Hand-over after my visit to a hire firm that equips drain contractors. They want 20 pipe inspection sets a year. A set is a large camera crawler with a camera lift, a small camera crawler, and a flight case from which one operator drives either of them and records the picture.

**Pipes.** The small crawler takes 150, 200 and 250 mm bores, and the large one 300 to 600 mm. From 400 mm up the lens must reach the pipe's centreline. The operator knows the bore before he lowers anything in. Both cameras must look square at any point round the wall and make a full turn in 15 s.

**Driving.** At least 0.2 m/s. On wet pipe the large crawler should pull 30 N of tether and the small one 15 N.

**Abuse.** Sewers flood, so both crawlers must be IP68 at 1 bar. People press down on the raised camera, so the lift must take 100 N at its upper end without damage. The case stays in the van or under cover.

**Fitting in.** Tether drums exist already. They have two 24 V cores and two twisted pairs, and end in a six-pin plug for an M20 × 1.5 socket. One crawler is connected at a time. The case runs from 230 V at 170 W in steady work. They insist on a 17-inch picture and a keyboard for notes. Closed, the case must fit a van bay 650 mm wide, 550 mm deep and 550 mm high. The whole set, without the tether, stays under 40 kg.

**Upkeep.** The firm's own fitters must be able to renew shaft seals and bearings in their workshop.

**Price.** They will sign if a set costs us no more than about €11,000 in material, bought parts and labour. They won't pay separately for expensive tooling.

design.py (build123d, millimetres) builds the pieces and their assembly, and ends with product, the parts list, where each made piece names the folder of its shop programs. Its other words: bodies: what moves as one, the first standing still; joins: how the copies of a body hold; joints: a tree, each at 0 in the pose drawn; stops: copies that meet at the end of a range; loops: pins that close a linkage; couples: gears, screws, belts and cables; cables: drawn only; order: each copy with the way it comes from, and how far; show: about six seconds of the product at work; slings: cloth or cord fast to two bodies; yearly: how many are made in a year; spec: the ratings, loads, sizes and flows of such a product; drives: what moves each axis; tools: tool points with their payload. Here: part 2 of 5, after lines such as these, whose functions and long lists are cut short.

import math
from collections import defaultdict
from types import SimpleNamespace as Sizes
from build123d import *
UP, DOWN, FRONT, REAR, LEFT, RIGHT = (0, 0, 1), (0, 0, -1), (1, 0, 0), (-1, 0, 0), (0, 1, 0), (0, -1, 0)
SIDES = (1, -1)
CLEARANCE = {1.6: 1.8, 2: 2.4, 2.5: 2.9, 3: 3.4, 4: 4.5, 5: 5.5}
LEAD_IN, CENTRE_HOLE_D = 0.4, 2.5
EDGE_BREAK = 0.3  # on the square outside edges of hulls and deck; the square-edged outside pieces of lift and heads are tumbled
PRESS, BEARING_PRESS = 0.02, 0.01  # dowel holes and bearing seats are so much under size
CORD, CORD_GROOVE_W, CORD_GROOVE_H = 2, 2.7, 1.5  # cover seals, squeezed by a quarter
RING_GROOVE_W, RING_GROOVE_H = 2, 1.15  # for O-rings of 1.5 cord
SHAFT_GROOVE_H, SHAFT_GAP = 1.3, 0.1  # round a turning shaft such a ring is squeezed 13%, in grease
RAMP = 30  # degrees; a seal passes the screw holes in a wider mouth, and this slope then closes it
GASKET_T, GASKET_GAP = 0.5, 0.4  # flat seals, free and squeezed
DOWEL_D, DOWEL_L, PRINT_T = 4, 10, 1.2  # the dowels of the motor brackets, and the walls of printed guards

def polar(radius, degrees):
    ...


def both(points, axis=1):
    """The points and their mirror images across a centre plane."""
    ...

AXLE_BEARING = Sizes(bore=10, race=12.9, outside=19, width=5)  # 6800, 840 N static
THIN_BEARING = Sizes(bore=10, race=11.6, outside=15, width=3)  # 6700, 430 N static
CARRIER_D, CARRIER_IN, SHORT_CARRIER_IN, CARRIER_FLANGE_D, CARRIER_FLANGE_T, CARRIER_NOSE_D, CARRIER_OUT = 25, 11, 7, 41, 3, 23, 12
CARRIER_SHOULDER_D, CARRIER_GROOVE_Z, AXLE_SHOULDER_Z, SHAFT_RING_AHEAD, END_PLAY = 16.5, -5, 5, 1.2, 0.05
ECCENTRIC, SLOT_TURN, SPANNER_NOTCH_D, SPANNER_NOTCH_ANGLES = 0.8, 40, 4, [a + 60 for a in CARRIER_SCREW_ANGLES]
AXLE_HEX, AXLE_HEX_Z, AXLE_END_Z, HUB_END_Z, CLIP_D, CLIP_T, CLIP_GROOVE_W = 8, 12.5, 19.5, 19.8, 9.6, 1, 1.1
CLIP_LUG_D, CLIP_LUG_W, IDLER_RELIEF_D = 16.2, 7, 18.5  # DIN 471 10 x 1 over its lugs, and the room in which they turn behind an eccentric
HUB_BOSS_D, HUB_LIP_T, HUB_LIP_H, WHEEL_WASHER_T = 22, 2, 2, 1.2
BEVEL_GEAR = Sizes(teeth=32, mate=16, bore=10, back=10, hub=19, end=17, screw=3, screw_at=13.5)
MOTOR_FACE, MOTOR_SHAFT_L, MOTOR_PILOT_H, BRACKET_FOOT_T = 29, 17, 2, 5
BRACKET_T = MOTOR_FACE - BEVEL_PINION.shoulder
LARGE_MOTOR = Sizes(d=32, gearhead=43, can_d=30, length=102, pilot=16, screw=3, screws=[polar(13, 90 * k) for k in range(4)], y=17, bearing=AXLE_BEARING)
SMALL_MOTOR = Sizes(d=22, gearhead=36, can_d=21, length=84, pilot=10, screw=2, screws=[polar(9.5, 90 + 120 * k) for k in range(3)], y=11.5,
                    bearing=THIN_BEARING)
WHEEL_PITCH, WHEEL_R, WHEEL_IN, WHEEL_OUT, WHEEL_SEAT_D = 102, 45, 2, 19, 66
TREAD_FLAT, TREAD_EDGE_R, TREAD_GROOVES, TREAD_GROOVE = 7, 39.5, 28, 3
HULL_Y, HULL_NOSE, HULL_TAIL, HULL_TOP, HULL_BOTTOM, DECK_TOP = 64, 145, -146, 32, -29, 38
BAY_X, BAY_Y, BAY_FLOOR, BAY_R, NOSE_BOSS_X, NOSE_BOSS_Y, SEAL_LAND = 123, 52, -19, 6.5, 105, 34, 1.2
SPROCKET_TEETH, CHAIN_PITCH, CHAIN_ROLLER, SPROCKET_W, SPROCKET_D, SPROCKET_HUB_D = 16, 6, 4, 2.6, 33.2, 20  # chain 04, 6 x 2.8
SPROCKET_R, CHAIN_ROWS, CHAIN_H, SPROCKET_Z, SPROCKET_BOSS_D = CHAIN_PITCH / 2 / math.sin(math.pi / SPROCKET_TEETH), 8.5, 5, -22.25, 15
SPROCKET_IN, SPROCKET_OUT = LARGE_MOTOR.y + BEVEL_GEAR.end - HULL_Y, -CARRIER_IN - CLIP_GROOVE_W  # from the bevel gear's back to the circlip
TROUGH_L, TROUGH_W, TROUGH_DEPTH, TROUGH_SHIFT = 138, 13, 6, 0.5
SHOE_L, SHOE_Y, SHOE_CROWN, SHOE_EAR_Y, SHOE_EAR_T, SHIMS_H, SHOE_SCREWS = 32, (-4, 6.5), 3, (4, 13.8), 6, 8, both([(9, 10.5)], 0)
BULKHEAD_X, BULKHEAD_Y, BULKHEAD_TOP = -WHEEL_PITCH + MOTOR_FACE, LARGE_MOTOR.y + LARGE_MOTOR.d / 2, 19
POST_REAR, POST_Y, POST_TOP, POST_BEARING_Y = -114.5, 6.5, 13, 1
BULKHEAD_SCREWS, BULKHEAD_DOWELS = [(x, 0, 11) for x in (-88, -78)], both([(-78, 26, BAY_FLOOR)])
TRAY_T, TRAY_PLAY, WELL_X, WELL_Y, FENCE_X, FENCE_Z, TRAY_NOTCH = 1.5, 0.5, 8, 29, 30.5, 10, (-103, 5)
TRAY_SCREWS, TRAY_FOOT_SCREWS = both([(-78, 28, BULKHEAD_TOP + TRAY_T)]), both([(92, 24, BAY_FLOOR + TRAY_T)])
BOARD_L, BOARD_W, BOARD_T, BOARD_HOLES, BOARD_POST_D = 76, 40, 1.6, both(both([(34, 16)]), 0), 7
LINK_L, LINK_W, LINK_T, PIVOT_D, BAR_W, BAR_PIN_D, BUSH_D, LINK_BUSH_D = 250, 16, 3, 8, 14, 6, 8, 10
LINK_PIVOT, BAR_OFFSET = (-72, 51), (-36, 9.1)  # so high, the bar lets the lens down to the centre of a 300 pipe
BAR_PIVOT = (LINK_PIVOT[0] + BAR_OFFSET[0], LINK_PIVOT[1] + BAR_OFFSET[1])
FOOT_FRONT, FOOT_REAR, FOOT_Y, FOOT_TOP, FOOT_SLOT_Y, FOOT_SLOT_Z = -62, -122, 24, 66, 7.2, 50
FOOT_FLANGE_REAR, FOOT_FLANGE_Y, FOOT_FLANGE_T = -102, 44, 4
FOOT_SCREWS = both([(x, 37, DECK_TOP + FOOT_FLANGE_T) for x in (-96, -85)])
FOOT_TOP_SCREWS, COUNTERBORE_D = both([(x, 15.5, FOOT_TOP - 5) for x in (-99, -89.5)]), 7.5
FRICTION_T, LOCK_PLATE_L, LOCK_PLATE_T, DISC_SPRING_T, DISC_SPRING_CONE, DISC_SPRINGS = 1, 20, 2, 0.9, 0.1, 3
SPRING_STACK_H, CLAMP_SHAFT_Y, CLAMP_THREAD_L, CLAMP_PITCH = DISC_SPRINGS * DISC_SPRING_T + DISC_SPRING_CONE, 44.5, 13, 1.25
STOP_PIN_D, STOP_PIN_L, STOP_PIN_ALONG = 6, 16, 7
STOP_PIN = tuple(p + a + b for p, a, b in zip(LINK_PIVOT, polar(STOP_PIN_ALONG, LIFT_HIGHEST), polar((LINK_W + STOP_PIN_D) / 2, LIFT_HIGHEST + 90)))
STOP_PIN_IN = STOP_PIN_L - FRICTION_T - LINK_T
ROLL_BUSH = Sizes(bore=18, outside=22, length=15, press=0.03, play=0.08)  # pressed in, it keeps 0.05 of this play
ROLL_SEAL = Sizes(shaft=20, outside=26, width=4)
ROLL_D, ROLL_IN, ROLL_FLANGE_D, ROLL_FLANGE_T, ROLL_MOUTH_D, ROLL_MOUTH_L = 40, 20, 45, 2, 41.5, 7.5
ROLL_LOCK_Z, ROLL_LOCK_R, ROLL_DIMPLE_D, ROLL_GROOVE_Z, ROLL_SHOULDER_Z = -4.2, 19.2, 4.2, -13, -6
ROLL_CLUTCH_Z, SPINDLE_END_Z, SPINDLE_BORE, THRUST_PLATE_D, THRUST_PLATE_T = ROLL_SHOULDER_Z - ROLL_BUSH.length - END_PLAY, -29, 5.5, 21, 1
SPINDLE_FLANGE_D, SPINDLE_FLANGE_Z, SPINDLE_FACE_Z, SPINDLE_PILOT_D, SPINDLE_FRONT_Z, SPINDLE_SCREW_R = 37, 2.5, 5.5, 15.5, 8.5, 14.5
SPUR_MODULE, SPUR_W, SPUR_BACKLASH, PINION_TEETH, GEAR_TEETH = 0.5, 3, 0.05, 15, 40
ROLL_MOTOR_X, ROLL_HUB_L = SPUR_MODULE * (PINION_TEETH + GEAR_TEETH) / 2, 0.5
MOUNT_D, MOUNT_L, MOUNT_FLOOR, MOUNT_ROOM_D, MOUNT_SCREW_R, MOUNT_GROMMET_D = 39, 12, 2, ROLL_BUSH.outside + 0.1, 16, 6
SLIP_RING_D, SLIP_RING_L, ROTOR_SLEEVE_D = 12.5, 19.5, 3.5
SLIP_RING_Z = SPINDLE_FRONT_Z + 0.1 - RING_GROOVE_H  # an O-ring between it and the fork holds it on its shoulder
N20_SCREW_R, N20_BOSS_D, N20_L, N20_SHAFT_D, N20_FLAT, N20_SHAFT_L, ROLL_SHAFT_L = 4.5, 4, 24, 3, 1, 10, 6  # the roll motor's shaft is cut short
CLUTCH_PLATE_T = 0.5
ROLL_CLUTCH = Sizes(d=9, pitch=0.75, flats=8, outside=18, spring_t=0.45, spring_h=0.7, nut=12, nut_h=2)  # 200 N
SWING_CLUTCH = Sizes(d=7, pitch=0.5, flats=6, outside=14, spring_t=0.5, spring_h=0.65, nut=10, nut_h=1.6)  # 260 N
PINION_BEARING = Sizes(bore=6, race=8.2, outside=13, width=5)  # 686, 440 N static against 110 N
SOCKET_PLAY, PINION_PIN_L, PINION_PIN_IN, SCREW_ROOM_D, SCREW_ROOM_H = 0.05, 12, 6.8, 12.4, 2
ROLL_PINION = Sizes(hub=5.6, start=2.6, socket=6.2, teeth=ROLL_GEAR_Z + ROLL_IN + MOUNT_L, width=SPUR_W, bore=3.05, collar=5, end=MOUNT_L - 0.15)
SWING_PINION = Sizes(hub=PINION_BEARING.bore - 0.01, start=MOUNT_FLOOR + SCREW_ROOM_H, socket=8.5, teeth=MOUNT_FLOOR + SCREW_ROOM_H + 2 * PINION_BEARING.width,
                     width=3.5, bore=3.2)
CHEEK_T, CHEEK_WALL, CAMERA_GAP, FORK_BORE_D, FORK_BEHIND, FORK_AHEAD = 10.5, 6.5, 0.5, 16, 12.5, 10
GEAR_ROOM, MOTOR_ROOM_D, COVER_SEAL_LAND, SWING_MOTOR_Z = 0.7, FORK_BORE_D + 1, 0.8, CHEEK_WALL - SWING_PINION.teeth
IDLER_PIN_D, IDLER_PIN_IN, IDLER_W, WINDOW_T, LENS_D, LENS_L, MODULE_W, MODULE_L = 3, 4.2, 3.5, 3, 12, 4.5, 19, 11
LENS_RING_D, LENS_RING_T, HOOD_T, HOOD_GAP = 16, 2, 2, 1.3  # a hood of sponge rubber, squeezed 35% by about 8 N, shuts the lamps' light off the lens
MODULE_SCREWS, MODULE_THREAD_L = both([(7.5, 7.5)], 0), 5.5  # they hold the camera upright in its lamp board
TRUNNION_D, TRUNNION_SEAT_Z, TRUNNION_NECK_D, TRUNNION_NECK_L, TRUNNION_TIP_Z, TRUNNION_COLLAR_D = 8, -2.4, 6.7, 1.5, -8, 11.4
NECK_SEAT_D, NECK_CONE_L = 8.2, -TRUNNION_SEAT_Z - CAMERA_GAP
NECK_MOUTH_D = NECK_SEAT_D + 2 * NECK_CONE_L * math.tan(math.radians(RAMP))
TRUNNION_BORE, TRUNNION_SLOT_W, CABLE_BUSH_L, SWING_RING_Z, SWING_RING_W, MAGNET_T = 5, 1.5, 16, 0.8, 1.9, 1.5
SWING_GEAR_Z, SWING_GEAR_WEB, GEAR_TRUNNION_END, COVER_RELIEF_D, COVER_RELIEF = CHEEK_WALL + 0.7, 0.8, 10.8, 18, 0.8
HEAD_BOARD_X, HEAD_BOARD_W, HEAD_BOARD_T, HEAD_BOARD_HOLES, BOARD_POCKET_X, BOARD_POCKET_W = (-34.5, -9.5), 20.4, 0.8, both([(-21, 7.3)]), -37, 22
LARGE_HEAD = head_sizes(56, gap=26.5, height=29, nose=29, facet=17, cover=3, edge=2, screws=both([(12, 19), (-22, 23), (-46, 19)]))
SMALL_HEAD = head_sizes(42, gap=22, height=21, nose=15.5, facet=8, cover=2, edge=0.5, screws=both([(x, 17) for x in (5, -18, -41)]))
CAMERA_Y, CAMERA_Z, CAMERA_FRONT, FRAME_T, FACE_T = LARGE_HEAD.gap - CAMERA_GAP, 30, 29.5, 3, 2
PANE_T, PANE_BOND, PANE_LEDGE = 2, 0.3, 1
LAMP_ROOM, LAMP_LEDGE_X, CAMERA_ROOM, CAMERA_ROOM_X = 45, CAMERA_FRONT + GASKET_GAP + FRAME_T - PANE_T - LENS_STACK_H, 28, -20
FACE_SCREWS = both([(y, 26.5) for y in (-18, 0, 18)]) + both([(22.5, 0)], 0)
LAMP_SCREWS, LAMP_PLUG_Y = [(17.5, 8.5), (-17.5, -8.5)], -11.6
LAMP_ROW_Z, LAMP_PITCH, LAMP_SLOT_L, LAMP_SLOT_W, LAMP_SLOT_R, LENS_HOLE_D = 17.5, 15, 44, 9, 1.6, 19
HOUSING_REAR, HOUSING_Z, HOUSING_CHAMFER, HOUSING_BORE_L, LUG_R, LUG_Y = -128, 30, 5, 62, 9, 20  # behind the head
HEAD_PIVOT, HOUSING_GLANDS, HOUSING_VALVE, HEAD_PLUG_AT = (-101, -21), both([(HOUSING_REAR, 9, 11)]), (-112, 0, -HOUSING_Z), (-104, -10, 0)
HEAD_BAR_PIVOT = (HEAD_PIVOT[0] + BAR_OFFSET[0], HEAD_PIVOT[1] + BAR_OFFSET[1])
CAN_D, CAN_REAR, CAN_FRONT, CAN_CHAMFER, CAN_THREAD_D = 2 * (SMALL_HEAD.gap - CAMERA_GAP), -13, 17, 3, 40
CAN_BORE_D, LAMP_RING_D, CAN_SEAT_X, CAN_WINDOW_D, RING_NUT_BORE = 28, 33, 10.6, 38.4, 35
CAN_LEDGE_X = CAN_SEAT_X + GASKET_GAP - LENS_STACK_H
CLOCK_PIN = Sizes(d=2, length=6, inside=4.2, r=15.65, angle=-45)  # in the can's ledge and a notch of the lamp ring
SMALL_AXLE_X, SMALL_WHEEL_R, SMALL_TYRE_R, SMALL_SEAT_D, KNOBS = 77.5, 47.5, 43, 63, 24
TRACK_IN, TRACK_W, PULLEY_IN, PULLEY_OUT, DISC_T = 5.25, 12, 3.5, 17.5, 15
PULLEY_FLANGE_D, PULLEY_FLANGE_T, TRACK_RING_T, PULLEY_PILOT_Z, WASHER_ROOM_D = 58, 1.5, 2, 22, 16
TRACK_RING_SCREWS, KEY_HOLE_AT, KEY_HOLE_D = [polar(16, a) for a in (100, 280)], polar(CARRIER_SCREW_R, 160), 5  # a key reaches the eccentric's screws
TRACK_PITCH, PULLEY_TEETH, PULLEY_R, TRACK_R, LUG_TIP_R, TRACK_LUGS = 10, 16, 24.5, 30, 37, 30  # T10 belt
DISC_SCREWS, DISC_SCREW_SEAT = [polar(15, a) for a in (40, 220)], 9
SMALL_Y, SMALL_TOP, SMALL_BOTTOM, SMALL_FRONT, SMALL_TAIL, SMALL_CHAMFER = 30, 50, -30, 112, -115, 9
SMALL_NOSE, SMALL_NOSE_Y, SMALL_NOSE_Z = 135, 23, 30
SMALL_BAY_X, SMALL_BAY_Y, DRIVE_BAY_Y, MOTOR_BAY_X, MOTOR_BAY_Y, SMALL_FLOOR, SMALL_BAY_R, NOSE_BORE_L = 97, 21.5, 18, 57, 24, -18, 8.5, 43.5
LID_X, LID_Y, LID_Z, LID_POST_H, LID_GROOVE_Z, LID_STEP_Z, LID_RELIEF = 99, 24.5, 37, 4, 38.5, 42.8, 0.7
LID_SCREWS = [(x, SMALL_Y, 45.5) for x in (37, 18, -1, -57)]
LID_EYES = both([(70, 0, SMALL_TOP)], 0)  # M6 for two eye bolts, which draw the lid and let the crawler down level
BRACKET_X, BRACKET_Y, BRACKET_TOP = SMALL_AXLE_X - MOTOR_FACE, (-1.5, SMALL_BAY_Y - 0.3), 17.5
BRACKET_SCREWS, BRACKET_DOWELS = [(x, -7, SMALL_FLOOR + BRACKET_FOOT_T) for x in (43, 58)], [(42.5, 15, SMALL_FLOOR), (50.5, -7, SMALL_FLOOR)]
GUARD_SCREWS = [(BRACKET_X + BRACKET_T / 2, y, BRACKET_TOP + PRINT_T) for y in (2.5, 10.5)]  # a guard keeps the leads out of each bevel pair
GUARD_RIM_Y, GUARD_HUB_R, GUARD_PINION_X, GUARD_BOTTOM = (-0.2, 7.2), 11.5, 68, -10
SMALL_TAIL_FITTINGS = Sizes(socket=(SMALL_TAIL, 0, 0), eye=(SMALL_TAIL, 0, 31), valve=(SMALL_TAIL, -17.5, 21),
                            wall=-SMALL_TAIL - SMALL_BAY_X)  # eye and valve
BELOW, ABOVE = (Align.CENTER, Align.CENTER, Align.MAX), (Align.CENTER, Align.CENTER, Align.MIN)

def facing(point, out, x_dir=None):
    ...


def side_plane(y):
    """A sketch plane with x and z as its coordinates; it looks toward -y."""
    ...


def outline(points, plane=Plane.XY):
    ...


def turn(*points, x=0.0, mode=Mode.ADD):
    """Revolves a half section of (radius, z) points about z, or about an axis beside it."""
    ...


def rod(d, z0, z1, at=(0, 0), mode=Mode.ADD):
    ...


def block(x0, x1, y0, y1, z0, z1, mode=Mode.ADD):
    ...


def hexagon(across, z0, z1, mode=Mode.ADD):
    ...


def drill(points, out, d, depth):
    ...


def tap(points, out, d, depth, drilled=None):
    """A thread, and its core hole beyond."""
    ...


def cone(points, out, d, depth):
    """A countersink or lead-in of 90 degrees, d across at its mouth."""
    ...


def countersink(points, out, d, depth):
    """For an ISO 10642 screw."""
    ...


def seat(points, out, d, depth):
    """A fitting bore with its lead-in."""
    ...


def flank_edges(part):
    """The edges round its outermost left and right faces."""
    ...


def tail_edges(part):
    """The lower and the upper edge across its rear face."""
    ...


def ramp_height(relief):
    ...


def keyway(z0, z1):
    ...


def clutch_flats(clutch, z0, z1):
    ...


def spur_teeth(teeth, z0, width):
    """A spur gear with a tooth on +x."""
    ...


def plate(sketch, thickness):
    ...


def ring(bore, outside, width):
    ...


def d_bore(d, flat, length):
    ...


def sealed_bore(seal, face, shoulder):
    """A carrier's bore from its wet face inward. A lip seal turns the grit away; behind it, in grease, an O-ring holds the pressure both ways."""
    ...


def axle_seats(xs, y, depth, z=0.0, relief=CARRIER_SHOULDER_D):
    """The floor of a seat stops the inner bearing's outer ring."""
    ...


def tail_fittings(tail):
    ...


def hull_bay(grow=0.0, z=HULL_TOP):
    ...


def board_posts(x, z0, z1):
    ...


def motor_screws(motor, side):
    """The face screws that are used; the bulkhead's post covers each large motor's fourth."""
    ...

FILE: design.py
def motor_holes(motor, x, y, out):
    """Pinion bearing, pilot and face screws of a gearmotor whose shaft points along out."""
    wall = facing((x, y, 0), out, UP) * Pos(0, 0, BRACKET_T)
    seat([wall.position], out, motor.bearing.outside, motor.bearing.width)
    drill([wall.position], out, motor.pilot + 0.05, BRACKET_T)
    if motor.pilot < motor.bearing.race:
        drill([wall.position], out, motor.bearing.outside - 2, BRACKET_T - MOTOR_PILOT_H)
    drill([(wall * Pos(*p)).position for p in motor_screws(motor, math.copysign(1, y))], out, CLEARANCE[motor.screw], BRACKET_T)


def make_bulkhead():
    with BuildPart() as part:
        block(BULKHEAD_X - BRACKET_T, BULKHEAD_X, -BULKHEAD_Y, BULKHEAD_Y, BAY_FLOOR, BULKHEAD_TOP)
        block(POST_REAR, BULKHEAD_X, -POST_Y, POST_Y, BAY_FLOOR, POST_TOP)
        for side in SIDES:
            motor_holes(LARGE_MOTOR, BULKHEAD_X, side * LARGE_MOTOR.y, REAR)
            seat([(-WHEEL_PITCH, side * POST_Y, 0)], (0, side, 0), AXLE_BEARING.outside - BEARING_PRESS, POST_Y - POST_BEARING_Y)
        drill([(-WHEEL_PITCH, POST_Y, 0)], LEFT, CARRIER_SHOULDER_D, 2 * POST_Y)
        drill(BULKHEAD_SCREWS, UP, CLEARANCE[4], BULKHEAD_TOP - BAY_FLOOR)
        drill(BULKHEAD_SCREWS, DOWN, COUNTERBORE_D, BULKHEAD_TOP)
        drill(BULKHEAD_DOWELS, DOWN, DOWEL_D + PRESS, DOWEL_L / 2 + 1)
        tap([(x, y, BULKHEAD_TOP) for x, y, _ in TRAY_SCREWS], UP, 3, 7.3)
    return part.part


def make_chain_shoe():
    """x runs along the chain, y toward the ear, and z up from the floor of the bay."""
    top, bottom = -SPROCKET_R - CHAIN_H / 2 - BAY_FLOOR - 0.02, 0.5 - TROUGH_DEPTH
    with BuildPart() as part:
        with BuildSketch(side_plane(SHOE_Y[1])):
            with BuildLine():
                Polyline((-SHOE_L / 2, top - SHOE_CROWN), (-SHOE_L / 2, bottom), (SHOE_L / 2, bottom), (SHOE_L / 2, top - SHOE_CROWN))
                ThreePointArc((-SHOE_L / 2, top - SHOE_CROWN), (0, top), (SHOE_L / 2, top - SHOE_CROWN))
            make_face()
        extrude(amount=SHOE_Y[1] - SHOE_Y[0], dir=RIGHT)
        block(-SHOE_L / 2, SHOE_L / 2, SHOE_EAR_Y[0], SHOE_Y[1], bottom, 0)
        block(-SHOE_L / 2, SHOE_L / 2, *SHOE_EAR_Y, 0, SHOE_EAR_T)
        drill([(*p, SHOE_EAR_T) for p in SHOE_SCREWS], UP, CLEARANCE[3], SHOE_EAR_T)
    return part.part


def make_cable_tray():
    with BuildPart() as part:
        extrude(hull_bay(-TRAY_PLAY, BULKHEAD_TOP), TRAY_T)
        with BuildSketch(Plane.XY.offset(BULKHEAD_TOP)):
            with Locations((WELL_X, 0)):
                RectangleRounded(2 * BAY_X, 2 * WELL_Y, 5, align=(Align.MIN, Align.CENTER))
            with Locations((TRAY_NOTCH[0], 0)):  # for the tether's lead
                SlotOverall(BAY_X, 2 * TRAY_NOTCH[1], align=(Align.MAX, Align.CENTER))
        extrude(amount=TRAY_T, mode=Mode.SUBTRACT)
        for x, y, z in TRAY_FOOT_SCREWS:
            side = math.copysign(1, y)
            for rear, bottom in ((WELL_X, FENCE_Z), (FENCE_X, BAY_FLOOR)):  # over the motor, and ahead of it
                block(rear, NOSE_BOSS_X - 1, side * WELL_Y, side * (WELL_Y + TRAY_T), bottom, BULKHEAD_TOP)
            block(x - 6, x + 6, y - side * 5, side * WELL_Y, BAY_FLOOR, z)
        drill(TRAY_SCREWS + TRAY_FOOT_SCREWS, UP, CLEARANCE[3] + 0.2, TRAY_T)
    return part.part


def make_sprocket():
    inner, outer, hub, tip = (CHAIN_ROWS - SPROCKET_W) / 2, (CHAIN_ROWS + SPROCKET_W) / 2, SPROCKET_HUB_D / 2, SPROCKET_D / 2
    ends = (SPROCKET_IN - SPROCKET_Z, SPROCKET_OUT - SPROCKET_Z)
    with BuildPart() as part:
        turn((0, -outer), (tip, -outer), (tip, -inner), (hub, -inner), (hub, inner), (tip, inner), (tip, outer), (0, outer))
        root = CHAIN_ROLLER / 2 + 0.05
        x, y = polar(root, 120)
        with BuildSketch() as gaps:
            with PolarLocations(SPROCKET_R, SPROCKET_TEETH):
                Circle(root)
                Polygon((x, y), (x, -y), (x + polar(3, 30)[0], -y - polar(3, 30)[1]), (x + polar(3, 30)[0], y + polar(3, 30)[1]), align=None)
        extrude(gaps.sketch, outer, both=True, mode=Mode.SUBTRACT)
        rod(SPROCKET_BOSS_D, *ends)
        seat([(0, 0, ends[1])], UP, AXLE_BEARING.bore, ends[1] - ends[0])
        keyway(*ends)
        drill([(hub, 0, 0)], FRONT, BEVEL_GEAR.screw, hub)
    return part.part


def make_hub():
    r, lip = WHEEL_SEAT_D / 2 - 0.05, WHEEL_OUT - HUB_LIP_T
    with BuildPart() as part:
        turn((0, AXLE_HEX_Z), (r - 4, AXLE_HEX_Z), (r - 4, WHEEL_IN), (r - LEAD_IN, WHEEL_IN), (r, WHEEL_IN + LEAD_IN), (r, lip), (r + HUB_LIP_H, lip),
             (r + HUB_LIP_H, WHEEL_OUT),
             (HUB_BOSS_D / 2, WHEEL_OUT), (HUB_BOSS_D / 2, HUB_END_Z), (0, HUB_END_Z))
        hexagon(AXLE_HEX, AXLE_HEX_Z, HUB_END_Z, mode=Mode.SUBTRACT)
    return part.part


def make_tyre():
    r, lip, shoulder = WHEEL_SEAT_D / 2, WHEEL_OUT - HUB_LIP_T, WHEEL_IN + TREAD_FLAT
    groove = [(WHEEL_R - TREAD_GROOVE, WHEEL_IN), (WHEEL_R + 1, WHEEL_IN), (WHEEL_R + 1, WHEEL_OUT), (TREAD_EDGE_R - TREAD_GROOVE, WHEEL_OUT),
              (WHEEL_R - TREAD_GROOVE, shoulder)]
    with BuildPart() as part:
        turn((r, WHEEL_IN), (WHEEL_R, WHEEL_IN), (WHEEL_R, shoulder), (TREAD_EDGE_R, WHEEL_OUT), (r + HUB_LIP_H, WHEEL_OUT), (r + HUB_LIP_H, lip), (r, lip))
        cut = extrude(outline(groove, Plane.XZ), TREAD_GROOVE / 2, both=True, mode=Mode.PRIVATE)
        with PolarLocations(0, TREAD_GROOVES, start_angle=180 / TREAD_GROOVES):
            add(cut, mode=Mode.SUBTRACT)
    return part.part


# Lift
def make_lift_foot():
    with BuildPart() as part:
        block(FOOT_REAR, FOOT_FRONT, -FOOT_Y, FOOT_Y, DECK_TOP, FOOT_TOP)
        chamfer(part.edges().filter_by(Axis.Y).group_by(Axis.Z)[-1], 3)
        with BuildSketch(Plane.XY.offset(DECK_TOP)) as base:
            for rear, half in ((FOOT_REAR, FOOT_Y), (FOOT_FLANGE_REAR, FOOT_FLANGE_Y)):
                with Locations(((rear + FOOT_FRONT) / 2, 0)):
                    Rectangle(FOOT_FRONT - rear, 2 * half)
            fillet(base.vertices().group_by(Axis.X)[1], 5.5)
        extrude(amount=FOOT_FLANGE_T)
        block(FOOT_REAR, FOOT_FRONT, -FOOT_SLOT_Y, FOOT_SLOT_Y, FOOT_SLOT_Z, FOOT_TOP, mode=Mode.SUBTRACT)
        countersink(FOOT_SCREWS, UP, 4, FOOT_FLANGE_T)
        drill(FOOT_TOP_SCREWS, UP, CLEARANCE[4], FOOT_TOP - DECK_TOP)
        drill(FOOT_TOP_SCREWS, DOWN, COUNTERBORE_D, FOOT_TOP - DECK_TOP)
        seat([(LINK_PIVOT[0], FOOT_Y, LINK_PIVOT[1])], LEFT, PIVOT_D, 2 * FOOT_Y)
        seat([(BAR_PIVOT[0], FOOT_Y, BAR_PIVOT[1])], LEFT, BAR_PIN_D - PRESS, 2 * FOOT_Y)
        for side in SIDES:
            drill([(STOP_PIN[0], side * FOOT_Y, STOP_PIN[1])], (0, side, 0), STOP_PIN_D - PRESS, STOP_PIN_IN + 1)
    return part.part


def link(width, thickness, hole, bore):
    with BuildPart() as part:
        with BuildSketch():
            with Locations((LINK_L / 2, 0)):
                SlotCenterToCenter(LINK_L, width)
        extrude(amount=thickness)
        bore([(0, 0, thickness), (LINK_L, 0, thickness)], UP, hole, thickness)
    return part.part


def make_side_link():
    return link(LINK_W, LINK_T, LINK_BUSH_D, drill)


def make_lift_bar():
    return link(BAR_W, BAR_W, BUSH_D, seat)


def make_clamp_shaft():
    """Pressed through the foot; each end is threaded M8."""
    r, run_out = PIVOT_D / 2, CLAMP_SHAFT_Y - CLAMP_THREAD_L
    half = [(r + 0.015, FOOT_Y - 0.8), (r - 0.015, FOOT_Y), (r - 0.015, run_out - 1), (r, run_out), (r, CLAMP_SHAFT_Y - 0.9), (r - 0.9, CLAMP_SHAFT_Y),
            (0, CLAMP_SHAFT_Y)]
    with BuildPart() as part:
        turn(*half, *[(r, -z) for r, z in reversed(half)])
        cone([(0, 0, CLAMP_SHAFT_Y)], UP, CENTRE_HOLE_D, CENTRE_HOLE_D / 2)
    return part.part


def make_lock_plate():
    """Its lower edge stands on the foot's flange, so that the link's turning never reaches the nut."""
    with BuildPart() as part:
        with BuildSketch():
            RectangleRounded(LOCK_PLATE_L, 2 * (LINK_PIVOT[1] - DECK_TOP - FOOT_FLANGE_T - 0.3), 2)
            Circle(PIVOT_D / 2 + 0.15, mode=Mode.SUBTRACT)
        extrude(amount=LOCK_PLATE_T)
    return part.part


def make_friction_washer():
    return ring(PIVOT_D + 0.2, LINK_W, FRICTION_T)


def make_link_screw():
    head = FRICTION_T + LINK_T + 0.35
    with BuildPart() as part:
        turn((0, -9), (2.3, -9), (3, -8.3), (3, -2), (2.3, -2), (2.3, 0), (PIVOT_D / 2 - 0.025, 0), (PIVOT_D / 2 - 0.025, head), (7, head), (7, head + 2),
             (6.2, head + 2.8), (0, head + 2.8))
        block(-7, 7, -0.8, 0.8, head + 1.3, head + 2.8, mode=Mode.SUBTRACT)
    return part.part


def roll_seat(x, half_height, depth):
    """The bore for a roll unit; the two set screws that lock it stand in its wider mouth."""
    drill([(x, 0, 0)], FRONT, ROLL_D, depth)
    seat([(x, 0, 0)], FRONT, ROLL_MOUTH_D, ROLL_MOUTH_L)
    with Locations(facing((x - ROLL_MOUTH_L, 0, 0), FRONT)):
        Cone(ROLL_D / 2, ROLL_MOUTH_D / 2, ramp_height((ROLL_MOUTH_D - ROLL_D) / 2), align=BELOW, mode=Mode.SUBTRACT)
    for side in SIDES:
        drill([(x + ROLL_LOCK_Z, 0, side * half_height)], (0, 0, side), 4, half_height)


def make_roll_housing():
    x, z = HEAD_BAR_PIVOT
    with BuildPart() as part:
        block(HOUSING_REAR, LARGE_HEAD.seat, -FOOT_Y, FOOT_Y, -HOUSING_Z, HOUSING_Z)
        chamfer(part.edges().filter_by(Axis.X), HOUSING_CHAMFER)
        with BuildSketch(Plane.XZ):
            with Locations((x, z)):
                Circle(LUG_R)
                Rectangle(HOUSING_REAR - x, 2 * LUG_R, align=(Align.MIN, Align.CENTER))
        extrude(amount=LUG_Y, both=True)
        block(x - LUG_R, HOUSING_REAR, -FOOT_SLOT_Y, FOOT_SLOT_Y, -HOUSING_Z, 0, mode=Mode.SUBTRACT)
        roll_seat(LARGE_HEAD.seat, HOUSING_Z, HOUSING_BORE_L)
        drill([(x, LUG_Y, z)], LEFT, BAR_PIN_D - PRESS, 2 * LUG_Y)
        drill(HOUSING_GLANDS, REAR, 8, 10)
        drill([HOUSING_VALVE], DOWN, 8, HOUSING_Z)
        for side in SIDES:
            tap([(HEAD_PIVOT[0], side * FOOT_Y, HEAD_PIVOT[1])], (0, side, 0), 6, 10.5)
    return part.part


# Roll unit
def make_roll_carrier():
    r, mouth, groove, step = ROLL_D / 2 - 0.02, ROLL_MOUTH_D / 2 - 0.05, ROLL_D / 2 - RING_GROOVE_H, 0.2 - ROLL_MOUTH_L
    neck, bore = ROLL_SEAL.shaft / 2 + SHAFT_GAP, ROLL_BUSH.outside / 2
    with BuildPart() as part:
        turn((r - LEAD_IN, -ROLL_IN), (r, LEAD_IN - ROLL_IN), (r, ROLL_GROOVE_Z), (groove, ROLL_GROOVE_Z), (groove, ROLL_GROOVE_Z + RING_GROOVE_W),
             (r, ROLL_GROOVE_Z + RING_GROOVE_W), (r, step), (mouth - LEAD_IN, step), (mouth, step + LEAD_IN), (mouth, 0), (ROLL_FLANGE_D / 2, 0),
             (ROLL_FLANGE_D / 2, ROLL_FLANGE_T), *sealed_bore(ROLL_SEAL, ROLL_FLANGE_T, ROLL_SHOULDER_Z), (neck, ROLL_SHOULDER_Z), (bore, ROLL_SHOULDER_Z),
             (bore, LEAD_IN - ROLL_IN), (bore + LEAD_IN, -ROLL_IN))
        for side in SIDES:  # the lock screws' dimples also clock the unit
            drill([(0, side * mouth, ROLL_LOCK_Z)], (0, side, 0), ROLL_DIMPLE_D, mouth - ROLL_LOCK_R)
        tap(both([(0, MOUNT_SCREW_R, -ROLL_IN)]), DOWN, 2.5, 8.8)
        drill([(ROLL_MOTOR_X, 0, -ROLL_IN)], DOWN, IDLER_PIN_D - PRESS, PINION_PIN_IN + 0.3)
    return part.part


def make_roll_bush():
    """Its ends take the spindle's thrust both ways, and its rear end stands out of the carrier to centre the motor's mount."""
    bore, r, length, edge = ROLL_BUSH.bore / 2, (ROLL_BUSH.outside + ROLL_BUSH.press) / 2, ROLL_BUSH.length, 0.3
    with BuildPart() as part:
        turn((bore, 0), (r - edge, 0), (r, edge), (r, length - edge), (r - edge, length), (bore + edge, length), (bore, length - edge))
    return part.part


def make_spindle():
    """With the clutch nut off, it draws out by hand to renew the slip ring in its nose."""
    r, tail, land, pilot = (ROLL_BUSH.bore - ROLL_BUSH.play) / 2, ROLL_CLUTCH.d / 2, ROLL_SEAL.shaft / 2, SPINDLE_PILOT_D / 2 - 0.02
    step, shoulder = ROLL_CLUTCH_Z, ROLL_SHOULDER_Z + END_PLAY
    with BuildPart() as part:
        turn((0, SPINDLE_END_Z), (tail - LEAD_IN, SPINDLE_END_Z), (tail, SPINDLE_END_Z + LEAD_IN), (tail, step), (r - LEAD_IN, step), (r, step + LEAD_IN),
             (r, shoulder), (land - 0.25, shoulder), (land, shoulder + 0.7), (land, SPINDLE_FLANGE_Z),
             (SPINDLE_FLANGE_D / 2, SPINDLE_FLANGE_Z), (SPINDLE_FLANGE_D / 2, SPINDLE_FACE_Z), (pilot, SPINDLE_FACE_Z), (pilot, SPINDLE_FRONT_Z - LEAD_IN),
             (pilot - LEAD_IN, SPINDLE_FRONT_Z), (0, SPINDLE_FRONT_Z))
        rod(SPINDLE_BORE, SPINDLE_END_Z, SPINDLE_FRONT_Z, mode=Mode.SUBTRACT)
        seat([(0, 0, SPINDLE_FRONT_Z)], UP, SLIP_RING_D, SPINDLE_FRONT_Z - SLIP_RING_Z + SLIP_RING_L)
        clutch_flats(ROLL_CLUTCH, SPINDLE_END_Z, step)
        countersink(both([(SPINDLE_SCREW_R, 0, SPINDLE_FLANGE_Z)], 0), DOWN, 3, SPINDLE_FACE_Z - SPINDLE_FLANGE_Z)
    return part.part


def make_roll_gear():
    with BuildPart() as part:
        spur_teeth(GEAR_TEETH, 0, SPUR_W)
        rod(ROLL_CLUTCH.outside, SPUR_W, SPUR_W + ROLL_HUB_L)
        seat([(0, 0, SPUR_W + ROLL_HUB_L)], UP, ROLL_CLUTCH.d + 0.05, SPUR_W + ROLL_HUB_L)
    return part.part


def clutch_plate(clutch, d=None, thickness=CLUTCH_PLATE_T):
    with BuildSketch() as bore:
        Circle(clutch.d / 2 + 0.1)
        Rectangle(clutch.flats + 0.15, clutch.outside, mode=Mode.INTERSECT)
    with BuildPart() as part:
        rod(d or clutch.outside, 0, thickness)
        extrude(bore.sketch, thickness, mode=Mode.SUBTRACT)
    return part.part


def make_thrust_plate():
    """It is clamped on the spindle's step, runs on the bush's end, and is one face of the roll clutch."""
    return clutch_plate(ROLL_CLUTCH, THRUST_PLATE_D, THRUST_PLATE_T)


def make_roll_clutch_plate():
    return clutch_plate(ROLL_CLUTCH)


def make_swing_clutch_plate():
    return clutch_plate(SWING_CLUTCH)


def head_pinion(sizes, end):
    """Hub and teeth; the motor's shaft goes into the socket in the hub."""
    spur_teeth(PINION_TEETH, sizes.teeth, sizes.width)
    r = sizes.hub / 2
    turn((0, sizes.start), (r - 0.3, sizes.start), (r, sizes.start + 0.3), (r, sizes.teeth), (0, sizes.teeth))
    d_bore(N20_SHAFT_D + 2 * SOCKET_PLAY, N20_FLAT + SOCKET_PLAY, sizes.socket)
    rod(sizes.bore, sizes.socket, end, mode=Mode.SUBTRACT)


def make_roll_pinion():
    with BuildPart() as part:
        rod(ROLL_PINION.collar, ROLL_PINION.teeth, ROLL_PINION.end)
        head_pinion(ROLL_PINION, ROLL_PINION.end)
    return part.part


def make_swing_pinion():
    with BuildPart() as part:
        head_pinion(SWING_PINION, SWING_PINION.teeth + SWING_PINION.width)
    return part.part


def n20_holes(face):
    """The boss and screw holes of an N20 gearmotor that stands on this face."""
    out = (face * Pos(UP)).position - face.position
    drill([(face * Pos(0, 0, MOUNT_FLOOR)).position], out, N20_BOSS_D + 0.1, MOUNT_FLOOR)
    drill([(face * Pos(p)).position for p in both([(0, N20_SCREW_R, MOUNT_FLOOR)])], out, CLEARANCE[1.6], MOUNT_FLOOR)

def make_roll_mount():
    """Its room goes over the end of the bush, which centres it."""
    with BuildPart() as part:
        rod(MOUNT_D, 0, MOUNT_L)
        with BuildSketch(Plane.XY.offset(MOUNT_FLOOR)):
            Circle(MOUNT_ROOM_D / 2)
            with Locations((MOUNT_D / 2, 0)):
                Rectangle(MOUNT_D * 0.7, 14)
        extrude(amount=MOUNT_L, mode=Mode.SUBTRACT)
        rod(MOUNT_GROMMET_D, 0, MOUNT_FLOOR, mode=Mode.SUBTRACT)
        n20_holes(Pos(ROLL_MOTOR_X, 0, 0))
        drill(both([(0, MOUNT_SCREW_R, MOUNT_L)]), UP, CLEARANCE[2.5], MOUNT_L)
    return part.part


# Forks
def cheek(head, plane=Plane.XY):
    corners = [(head.rear, head.height), (head.nose - head.facet, head.height), (head.nose, head.height - head.facet)]
    return outline(corners + [(x, -z) for x, z in reversed(corners)], plane)


def gear_room(teeth):
    return SPUR_MODULE * (teeth + 2) / 2 + GEAR_ROOM


def cheek_pocket(head, plane=Plane.XY):
    with BuildSketch(plane) as sketch:
        for x, teeth in ((0, GEAR_TEETH), (head.idler, head.idler_teeth)):
            with Locations((x, 0)):
                Circle(gear_room(teeth))
        with Locations((head.motor / 2, 0)):
            SlotCenterToCenter(-head.motor, MOTOR_ROOM_D)
        RectangleRounded(-BOARD_POCKET_X, BOARD_POCKET_W, 4.5, align=(Align.MAX, Align.CENTER))
    return sketch.sketch


def cover_seal(head, across, plane=Plane.XY):
    """What lies within the cover's groove, out to this share of its width."""
    r = gear_room(head.idler_teeth)
    rear = head.motor - MOTOR_ROOM_D / 2 + r
    with BuildSketch(plane) as sketch:
        with Locations((rear / 2, 0)):
            SlotCenterToCenter(-rear, 2 * (r + COVER_SEAL_LAND + across * RING_GROOVE_W))
    return sketch.sketch


def fork(head):
    outer, floor = head.gap + CHEEK_T, head.gap + CHEEK_WALL
    with BuildPart() as part:
        extrude(cheek(head, Plane.XZ), outer, both=True)
        block(head.motor + FORK_AHEAD, head.nose, -head.gap, head.gap, -head.height, head.height, mode=Mode.SUBTRACT)
        for side in SIDES:
            out = (0, side, 0)
            extrude(cheek_pocket(head, side_plane(side * floor)), CHEEK_T, dir=out, mode=Mode.SUBTRACT)
            groove = side_plane(side * (outer - RING_GROOVE_H))
            extrude(cover_seal(head, 1, groove) - cover_seal(head, 0, groove), RING_GROOVE_H, dir=out, mode=Mode.SUBTRACT)
            seat([(0, side * floor, 0)], out, THIN_BEARING.outside - BEARING_PRESS, THIN_BEARING.width)
            drill([(0, side * floor, 0)], out, THIN_BEARING.outside - 2, THIN_BEARING.width + 0.2)
            drill([(0, side * floor, 0)], out, THIN_BEARING.bore + 2 * SHAFT_GAP, CHEEK_WALL)
            drill([(0, side * (head.gap + SWING_RING_Z + SWING_RING_W), 0)], out, THIN_BEARING.bore + 2 * SHAFT_GROOVE_H, SWING_RING_W)
            tap([(x, side * outer, z) for x, z in head.screws], out, 2.5, 6.8)
        drill([(head.motor, -floor, 0)], RIGHT, FORK_BORE_D, floor + head.gap + SWING_MOTOR_Z)
        seat([(head.motor, floor, 0)], LEFT, PINION_BEARING.outside - BEARING_PRESS, 2 * PINION_BEARING.width)
        drill([(head.motor, floor, 0)], LEFT, SCREW_ROOM_D, 2 * PINION_BEARING.width + SCREW_ROOM_H)
        n20_holes(facing((head.motor, head.gap + SWING_MOTOR_Z, 0), LEFT, FRONT))
        drill([(head.idler, floor, 0)], LEFT, IDLER_PIN_D - PRESS, IDLER_PIN_IN + 0.3)
        tap([(x, -floor, z) for x, z in HEAD_BOARD_HOLES], RIGHT, 2, 3.8)
        drill([(head.rear, 0, 0)], REAR, 8, FORK_BEHIND)
        drill([(head.rear, 0, 0)], REAR, SPINDLE_PILOT_D, SLIP_RING_Z + RING_GROOVE_H - SPINDLE_FACE_Z)
        drill([(head.rear, 0, 0)], REAR, SPINDLE_PILOT_D + 2 * RING_GROOVE_W, RING_GROOVE_H)
        tap(both([(head.rear, 0, SPINDLE_SCREW_R)], 2), REAR, 3, 8)
    return part.part


def cheek_cover(head):
    with BuildPart() as part:
        extrude(cheek(head), head.cover)
        chamfer(part.edges().group_by(Axis.Z)[-1], head.edge)
        countersink([(*p, head.cover) for p in head.screws], UP, 2.5, head.cover)
        drill([(0, 0, 0)], DOWN, COVER_RELIEF_D, COVER_RELIEF)  # room for the clutch nut, or for the leads' bend
    return part.part


def idler(head):
    with BuildPart() as part:
        spur_teeth(head.idler_teeth, 0, IDLER_W)
        rod(IDLER_PIN_D + 0.05, 0, IDLER_W, mode=Mode.SUBTRACT)
    return part.part


def make_fork():
    return fork(LARGE_HEAD)


def make_cheek_cover():
    return cheek_cover(LARGE_HEAD)


def make_idler():
    return idler(LARGE_HEAD)


def make_small_fork():
    return fork(SMALL_HEAD)


def make_small_cheek_cover():
    return cheek_cover(SMALL_HEAD)


def make_small_idler():
    return idler(SMALL_HEAD)


def trunnion(*outer_end):
    """It screws into the camera, sealed by an O-ring in its neck, and comes out again to renew the swing seal."""
    r, thread, neck, relief = THIN_BEARING.bore / 2 - 0.005, TRUNNION_D / 2, TRUNNION_NECK_D / 2, TRUNNION_SEAT_Z - TRUNNION_NECK_L
    turn((0, TRUNNION_TIP_Z), (thread - 0.6, TRUNNION_TIP_Z), (thread, TRUNNION_TIP_Z + 0.6), (thread, relief), (neck, relief), (neck, TRUNNION_SEAT_Z),
         (NECK_SEAT_D / 2, TRUNNION_SEAT_Z), (r, TRUNNION_SEAT_Z + ramp_height(r - NECK_SEAT_D / 2)), (r, CHEEK_WALL + END_PLAY),
         (TRUNNION_COLLAR_D / 2, CHEEK_WALL + END_PLAY), *outer_end)


def make_gear_trunnion():
    flange, tail = SWING_CLUTCH.outside / 2, SWING_CLUTCH.d / 2
    with BuildPart() as part:
        trunnion((TRUNNION_COLLAR_D / 2, SWING_GEAR_Z - CLUTCH_PLATE_T), (flange, SWING_GEAR_Z - CLUTCH_PLATE_T), (flange, SWING_GEAR_Z), (tail, SWING_GEAR_Z),
                 (tail, GEAR_TRUNNION_END - 0.3), (tail - 0.3, GEAR_TRUNNION_END), (0, GEAR_TRUNNION_END))
        clutch_flats(SWING_CLUTCH, SWING_GEAR_Z + SWING_GEAR_WEB - 0.1, GEAR_TRUNNION_END)
    return part.part


def make_swing_gear():
    with BuildPart() as part:
        spur_teeth(GEAR_TEETH, 0, SPUR_W)
        drill([(0, 0, SPUR_W)], UP, SWING_CLUTCH.d + 0.05, SPUR_W)
        drill([(0, 0, SPUR_W)], UP, SWING_CLUTCH.outside + 0.4, SPUR_W - SWING_GEAR_WEB)
    return part.part


def make_cable_trunnion():
    """It carries the magnet of the swing's angle sensor. A slit tube key turns it by the four notches round its bush, with the leads in place."""
    spigot, end = THIN_BEARING.bore / 2 - 0.025, SWING_GEAR_Z + MAGNET_T
    with BuildPart() as part:
        trunnion((TRUNNION_COLLAR_D / 2, SWING_GEAR_Z), (spigot, SWING_GEAR_Z), (spigot, end), (0, end))
        rod(TRUNNION_BORE, TRUNNION_TIP_Z, end, mode=Mode.SUBTRACT)
        with Locations((0, 0, end)), PolarLocations(0, 2, angular_range=180):
            Box(TRUNNION_COLLAR_D, TRUNNION_SLOT_W, MAGNET_T, align=BELOW, mode=Mode.SUBTRACT)
    return part.part


def make_head_board():
    with BuildPart() as part:
        with BuildSketch():
            with Locations((sum(HEAD_BOARD_X) / 2, 0)):
                RectangleRounded(HEAD_BOARD_X[1] - HEAD_BOARD_X[0], HEAD_BOARD_W, 1.5)
        extrude(amount=HEAD_BOARD_T)
        drill([(*p, HEAD_BOARD_T) for p in HEAD_BOARD_HOLES], UP, 2.2, HEAD_BOARD_T)
    return part.part


# Cameras; z is the line of sight, x the swing axis
def lamp_room(z=0.0, play=0.0):
    with BuildSketch(Plane.XY.offset(z)) as sketch:
        Rectangle(LAMP_ROOM - 2 * play, LAMP_ROOM - 2 * play)
        with Locations(*FACE_SCREWS[-2:]):
            Circle(3.5 + play, mode=Mode.SUBTRACT)
        fillet(sketch.vertices(), 2.5)
    return sketch.sketch


def trunnion_holes(head):
    for side in SIDES:
        out, face = (side, 0, 0), [(side * (head.gap + TRUNNION_SEAT_Z), 0, 0)]
        with Locations(facing(face[0], out)):
            Cone(NECK_SEAT_D / 2, NECK_MOUTH_D / 2, NECK_CONE_L, align=ABOVE, mode=Mode.SUBTRACT)
        drill(face, out, NECK_SEAT_D, TRUNNION_NECK_L)
        drill(face, out, TRUNNION_D, head.gap + TRUNNION_SEAT_Z)


def make_camera_housing():
    with BuildPart() as part:
        with BuildSketch(Plane.YZ):
            Circle(CAMERA_Z)
            Rectangle(2 * CAMERA_Z, CAMERA_Z, align=(Align.CENTER, Align.MIN))
            with Locations((0, CAMERA_FRONT)):
                Rectangle(2 * CAMERA_Z, CAMERA_Z, align=(Align.CENTER, Align.MIN), mode=Mode.SUBTRACT)
        extrude(amount=CAMERA_Y, both=True)
        extrude(lamp_room(LAMP_LEDGE_X), CAMERA_FRONT, mode=Mode.SUBTRACT)
        with BuildSketch(Plane.XY.offset(CAMERA_ROOM_X)):
            RectangleRounded(CAMERA_ROOM, CAMERA_ROOM, 5.5)
        extrude(amount=2 * CAMERA_FRONT, mode=Mode.SUBTRACT)
        trunnion_holes(LARGE_HEAD)
        tap([(*p, CAMERA_FRONT) for p in FACE_SCREWS], UP, 2.5, 7.8)
        tap([(*p, LAMP_LEDGE_X) for p in LAMP_SCREWS], UP, 2, 5.2)
    return part.part


def camera_face():
    with BuildSketch() as sketch:
        RectangleRounded(2 * CAMERA_Y, 2 * CAMERA_Z, 3)
        with Locations(*FACE_SCREWS):
            Circle(CLEARANCE[2.5] / 2, mode=Mode.SUBTRACT)
    return sketch.sketch


def pane(d, thickness):
    with BuildPart() as part:
        rod(d, 0, thickness)
    return part.part


def lamp_slot(z, grow=0.0):
    with BuildSketch(Plane.XY.offset(z)) as sketch:
        RectangleRounded(LAMP_SLOT_L + 2 * grow, LAMP_SLOT_W + 2 * grow, LAMP_SLOT_R + grow)
    return sketch.sketch


def make_window_gasket():
    return plate(camera_face() - lamp_room(), GASKET_T)


def make_window_frame():
    with BuildPart() as part:
        extrude(camera_face(), FRAME_T)
        for side in SIDES:
            extrude(Pos(0, side * LAMP_ROW_Z) * lamp_slot(FRAME_T, PANE_LEDGE + PANE_BOND), -PANE_T, mode=Mode.SUBTRACT)
            extrude(Pos(0, side * LAMP_ROW_Z) * lamp_slot(0), FRAME_T, mode=Mode.SUBTRACT)
        drill([(0, 0, FRAME_T)], UP, LENS_RING_D + 0.5, FRAME_T)
        drill([(0, 0, FRAME_T)], UP, LENS_HOLE_D + 2 * (PANE_LEDGE + PANE_BOND), PANE_T)
    return part.part


def make_face_plate():
    """It laps each glass all round."""
    with BuildPart() as part:
        extrude(camera_face(), FACE_T)
        for side in SIDES:
            extrude(Pos(0, side * LAMP_ROW_Z) * lamp_slot(0), FACE_T, mode=Mode.SUBTRACT)
        drill([(0, 0, FACE_T)], UP, LENS_HOLE_D, FACE_T)
        cone([(0, 0, FACE_T)], UP, LENS_HOLE_D + 2, 1)
        countersink([(*p, FACE_T) for p in FACE_SCREWS], UP, 2.5, FACE_T)
    return part.part


def make_lens_hood():
    return ring(LENS_D + 0.2, LENS_RING_D, HOOD_T)


def make_lamp_board():
    with BuildPart() as part:
        extrude(lamp_room(play=0.5), BOARD_T)
        rod(LENS_D + 0.2, 0, BOARD_T, mode=Mode.SUBTRACT)
        drill([(*p, BOARD_T) for p in LAMP_SCREWS + MODULE_SCREWS], UP, 2.2, BOARD_T)
    return part.part


def make_camera_can():
    r, thread, relief = CAN_D / 2, CAN_THREAD_D / 2, CAN_SEAT_X + GASKET_GAP + WINDOW_T
    with BuildPart() as part:
        turn((0, CAN_REAR), (r - CAN_CHAMFER, CAN_REAR), (r, CAN_REAR + CAN_CHAMFER), (r, CAN_FRONT), (thread, CAN_FRONT), (thread, relief),
             (thread + 0.2, relief), (thread + 0.2, relief - 2),
             (thread - 0.55, relief - 2), (thread - 0.55, CAN_SEAT_X), (LAMP_RING_D / 2 + 0.2, CAN_SEAT_X), (LAMP_RING_D / 2 + 0.2, CAN_LEDGE_X),
             (CAN_BORE_D / 2, CAN_LEDGE_X),
             (CAN_BORE_D / 2, CAN_REAR + 3), (0, CAN_REAR + 3))
        trunnion_holes(SMALL_HEAD)
        drill([(*polar(CLOCK_PIN.r, CLOCK_PIN.angle), CAN_LEDGE_X)], UP, CLOCK_PIN.d - PRESS, CLOCK_PIN.inside + 0.5)
    return part.part


def make_ring_nut():
    with BuildPart() as part:
        rod(CAN_THREAD_D, 0, WINDOW_T)
        rod(RING_NUT_BORE, 0, WINDOW_T, mode=Mode.SUBTRACT)
        block(-CAN_D / 2, CAN_D / 2, -1.25, 1.25, WINDOW_T - 1, WINDOW_T, mode=Mode.SUBTRACT)
    return part.part


def make_small_window_gasket():
    return ring(LAMP_RING_D + 0.6, CAN_WINDOW_D, GASKET_T)


def make_lamp_ring():
    with BuildPart() as part:
        with BuildSketch():
            Circle(LAMP_RING_D / 2)
            Circle(LENS_D / 2 + 0.1, mode=Mode.SUBTRACT)
            with PolarLocations(CLOCK_PIN.r + CLOCK_PIN.d / 2, 1, start_angle=CLOCK_PIN.angle):
                SlotCenterToCenter(CLOCK_PIN.d, CLOCK_PIN.d + 0.1, mode=Mode.SUBTRACT)
        extrude(amount=BOARD_T)
        drill([(*p, BOARD_T) for p in MODULE_SCREWS], UP, 2.2, BOARD_T)
    return part.part


def make_control_board():
    with BuildPart() as part:
        with BuildSketch():
            RectangleRounded(BOARD_L, BOARD_W, 3)
        extrude(amount=BOARD_T)
        drill([(*p, BOARD_T) for p in BOARD_HOLES], UP, 3.2, BOARD_T)
    return part.part


def make_small_control_board():
    return make_control_board()


# Small crawler
def lid_outline(z, inset=0.0):
    with BuildSketch(Plane.XY.offset(z)) as sketch:
        RectangleRounded(2 * (LID_X - inset), 2 * (LID_Y - inset), SMALL_BAY_R - inset)
    return sketch.sketch


def make_small_hull():
    with BuildPart() as part:
        with BuildSketch(Plane.XZ) as side_view:
            Polygon((SMALL_TAIL, SMALL_BOTTOM), (SMALL_NOSE, SMALL_BOTTOM), (SMALL_NOSE, SMALL_NOSE_Z), (SMALL_FRONT, SMALL_NOSE_Z),
                    (SMALL_FRONT - SMALL_CHAMFER, SMALL_TOP),
                    (SMALL_TAIL + SMALL_CHAMFER, SMALL_TOP), (SMALL_TAIL, SMALL_TOP - SMALL_CHAMFER), align=None)
            fillet(side_view.vertices().sort_by_distance((SMALL_FRONT, SMALL_NOSE_Z))[0], 6.5)  # the cutter's radius
        extrude(amount=SMALL_Y, both=True)
        for side in SIDES:
            block(SMALL_FRONT, SMALL_NOSE, side * SMALL_NOSE_Y, side * SMALL_Y, SMALL_BOTTOM, SMALL_TOP, mode=Mode.SUBTRACT)
        # The four long edges of the nose are broken too, up to the cutter's run-out at the shoulder, but drawn square
        chamfer([*flank_edges(part), tail_edges(part)[0], *part.faces().sort_by(Axis.X)[-1].edges()], EDGE_BREAK)
        with BuildSketch(Plane.XY.offset(SMALL_FLOOR)):
            with PolarLocations(0, 2), Locations((SMALL_BAY_X, SMALL_BAY_Y)):
                RectangleRounded(SMALL_BAY_X, SMALL_BAY_Y + DRIVE_BAY_Y, SMALL_BAY_R, align=(Align.MAX, Align.MAX))
            RectangleRounded(2 * MOTOR_BAY_X, 2 * MOTOR_BAY_Y, SMALL_BAY_R)
        extrude(amount=SMALL_TOP - SMALL_FLOOR, mode=Mode.SUBTRACT)
        extrude(lid_outline(LID_Z), SMALL_TOP - LID_Z, mode=Mode.SUBTRACT)
        extrude(lid_outline(LID_STEP_Z, -LID_RELIEF), SMALL_TOP - LID_STEP_Z, mode=Mode.SUBTRACT)
        extrude(lid_outline(LID_STEP_Z, -LID_RELIEF), -ramp_height(LID_RELIEF), taper=RAMP, mode=Mode.SUBTRACT)
        chamfer(part.faces().sort_by(Axis.Z)[-1].inner_wires()[0].edges(), LEAD_IN)
        for side in SIDES:
            axle_seats([-side * SMALL_AXLE_X], side * SMALL_Y, CARRIER_IN)
            axle_seats([side * SMALL_AXLE_X], side * SMALL_Y, SHORT_CARRIER_IN, ECCENTRIC, IDLER_RELIEF_D)
            tap([(side * x, side * y, SMALL_FLOOR) for x, y, _ in BRACKET_SCREWS], UP, 4, 6.2)
            drill([(side * x, side * y, z) for x, y, z in BRACKET_DOWELS], UP, DOWEL_D - PRESS, DOWEL_L / 2 + 1)
            countersink([(x, side * y, z) for x, y, z in LID_SCREWS], (0, side, 0), 3, SMALL_Y - LID_Y)
        roll_seat(SMALL_NOSE, SMALL_NOSE_Z, NOSE_BORE_L)
        tail_fittings(SMALL_TAIL_FITTINGS)
    return part.part


def make_small_lid():
    edge = LID_Y + LID_RELIEF - 0.05
    with BuildPart() as part:
        extrude(lid_outline(LID_Z, 0.05), SMALL_TOP - LID_Z)
        extrude(lid_outline(SMALL_TOP, LID_Y - edge), LID_STEP_Z + 0.2 - SMALL_TOP)
        extrude(lid_outline(LID_GROOVE_Z, -1) - lid_outline(LID_GROOVE_Z, CORD_GROOVE_H), CORD_GROOVE_W, mode=Mode.SUBTRACT)
        board_posts(0, LID_Z - LID_POST_H, LID_Z)
        for x, y, _ in LID_EYES:
            rod(12, LID_Z - LID_POST_H, LID_Z, (x, y))
        tap(LID_EYES, UP, 6, 10.5)
        for side in SIDES:
            tap([(x, side * edge, z) for x, _, z in LID_SCREWS], (0, side, 0), 3, 8)
    return part.part


def make_motor_bracket():
    top = SMALL_FLOOR + BRACKET_FOOT_T
    with BuildPart() as part:
        block(BRACKET_X - 11, BRACKET_X + 15, -13, BRACKET_Y[1], SMALL_FLOOR, top)
        block(BRACKET_X, BRACKET_X + BRACKET_T, *BRACKET_Y, top, BRACKET_TOP)
        motor_holes(SMALL_MOTOR, BRACKET_X, SMALL_MOTOR.y, FRONT)
        countersink(BRACKET_SCREWS, UP, 4, BRACKET_FOOT_T)
        drill(BRACKET_DOWELS, DOWN, DOWEL_D + PRESS, BRACKET_FOOT_T)
        tap([(x, y, BRACKET_TOP) for x, y, _ in GUARD_SCREWS], UP, 3, 7.6)
    return part.part


def guard_arch(rear, radius, y0, y1, mode=Mode.ADD):
    """A wall that comes from behind the axle, curves over it and runs down ahead of it."""
    with BuildSketch(side_plane(y1)) as sketch:
        Polygon((rear, GUARD_BOTTOM), (SMALL_AXLE_X + radius, GUARD_BOTTOM), (SMALL_AXLE_X + radius, radius), (rear, radius), align=None)
        fillet(sketch.vertices().group_by(Axis.X)[-1].sort_by(Axis.Y)[-1], radius)
    extrude(sketch.sketch, y1 - y0, dir=RIGHT, mode=mode)


def make_gear_guard():
    (y0, y1), rear, end, side = GUARD_RIM_Y, BRACKET_X + BRACKET_T + 0.3, 0.5 - DRIVE_BAY_Y, BRACKET_Y[1] - 0.2
    with BuildPart() as part:
        guard_arch(rear, BRACKET_TOP + PRINT_T, y0 - PRINT_T, y1 + PRINT_T)
        guard_arch(SMALL_AXLE_X - GUARD_HUB_R - PRINT_T, GUARD_HUB_R + PRINT_T, end, y0)
        block(rear, GUARD_PINION_X + PRINT_T, y0, side, GUARD_BOTTOM, BRACKET_TOP + PRINT_T)
        block(BRACKET_X, rear, y0 - PRINT_T, side, BRACKET_TOP, BRACKET_TOP + PRINT_T)
        guard_arch(rear, BRACKET_TOP, y0, y1, Mode.SUBTRACT)
        guard_arch(SMALL_AXLE_X - GUARD_HUB_R, GUARD_HUB_R, end, y0, Mode.SUBTRACT)
        block(rear, GUARD_PINION_X, y0, side, GUARD_BOTTOM, BRACKET_TOP, mode=Mode.SUBTRACT)
        drill(GUARD_SCREWS, UP, CLEARANCE[3] + 0.2, PRINT_T)
    return part.part


def make_pulley():
    """Its flange stands round the carrier's screw heads."""
    nose, heads, pilot, flange = CARRIER_NOSE_D / 2 + 0.5, CARRIER_FLANGE_D / 2, HUB_BOSS_D / 2 - 0.02, PULLEY_IN + PULLEY_FLANGE_T
    with BuildPart() as part:
        turn((0, AXLE_HEX_Z), (nose, AXLE_HEX_Z), (nose, flange), (heads, flange), (heads, PULLEY_IN), (PULLEY_FLANGE_D / 2, PULLEY_IN),
             (PULLEY_FLANGE_D / 2, flange), (PULLEY_R, flange), (PULLEY_R, PULLEY_OUT), (pilot, PULLEY_OUT), (pilot, PULLEY_PILOT_Z - LEAD_IN),
             (pilot - LEAD_IN, PULLEY_PILOT_Z), (WASHER_ROOM_D / 2, PULLEY_PILOT_Z), (WASHER_ROOM_D / 2, HUB_END_Z), (0, HUB_END_Z))
        with BuildSketch(Plane.XY.offset(flange)) as grooves:  # T10
            with PolarLocations(PULLEY_R, PULLEY_TEETH, start_angle=-90 / PULLEY_TEETH):
                Polygon((0.5, -3.55), (0.5, 3.55), (-3.3, 2.25), (-3.3, -2.25), align=None)
            fillet([v for v in grooves.vertices() if math.hypot(v.X, v.Y) < PULLEY_R], 1.6)
        extrude(amount=PULLEY_OUT - flange, mode=Mode.SUBTRACT)
        hexagon(AXLE_HEX, AXLE_HEX_Z, HUB_END_Z, mode=Mode.SUBTRACT)
        drill([(*p, PULLEY_OUT) for p in DISC_SCREWS], UP, 4, PULLEY_OUT)
        drill([(*KEY_HOLE_AT, PULLEY_OUT)], UP, KEY_HOLE_D, PULLEY_OUT)
        tap([(*p, PULLEY_OUT) for p in TRACK_RING_SCREWS], UP, 2.5, 6.8)
    return part.part


def make_track_ring():
    with BuildPart() as part:
        rod(PULLEY_FLANGE_D, 0, TRACK_RING_T)
        rod(HUB_BOSS_D + 0.2, 0, TRACK_RING_T, mode=Mode.SUBTRACT)
        drill([(*p, TRACK_RING_T) for p in DISC_SCREWS], UP, CLEARANCE[4], TRACK_RING_T)
        drill([(*KEY_HOLE_AT, TRACK_RING_T)], UP, KEY_HOLE_D, TRACK_RING_T)
        countersink([(*p, TRACK_RING_T) for p in TRACK_RING_SCREWS], UP, 2.5, TRACK_RING_T)
    return part.part


def make_wheel_disc():
    r, lip = SMALL_SEAT_D / 2 - 0.05, DISC_T - HUB_LIP_T
    with BuildPart() as part:
        turn((0, 0), (r - LEAD_IN, 0), (r, LEAD_IN), (r, lip), (r + HUB_LIP_H, lip), (r + HUB_LIP_H, DISC_T), (0, DISC_T))
        seat([(0, 0, 0)], DOWN, HUB_BOSS_D, 7.5)
        drill([(0, 0, DISC_T)], UP, 6, DISC_T)
        drill([(*p, DISC_T) for p in DISC_SCREWS], UP, CLEARANCE[4], DISC_T)
        drill([(*p, DISC_T) for p in DISC_SCREWS], UP, 8, DISC_T - DISC_SCREW_SEAT)
    return part.part


def make_small_tyre():
    with BuildPart() as part:
        with BuildSketch() as tread:
            Circle(SMALL_TYRE_R)
            with PolarLocations(SMALL_WHEEL_R - 2.5, KNOBS):
                Circle(2.5)
                Polygon((-3, -4), (polar(2.5, 65)[0], -polar(2.5, 65)[1]), polar(2.5, 65), (-3, 4), align=None)
        extrude(amount=DISC_T)
        rod(SMALL_SEAT_D, 0, DISC_T, mode=Mode.SUBTRACT)
        drill([(0, 0, DISC_T)], UP, SMALL_SEAT_D + 2 * HUB_LIP_H, HUB_LIP_T)
    return part.part
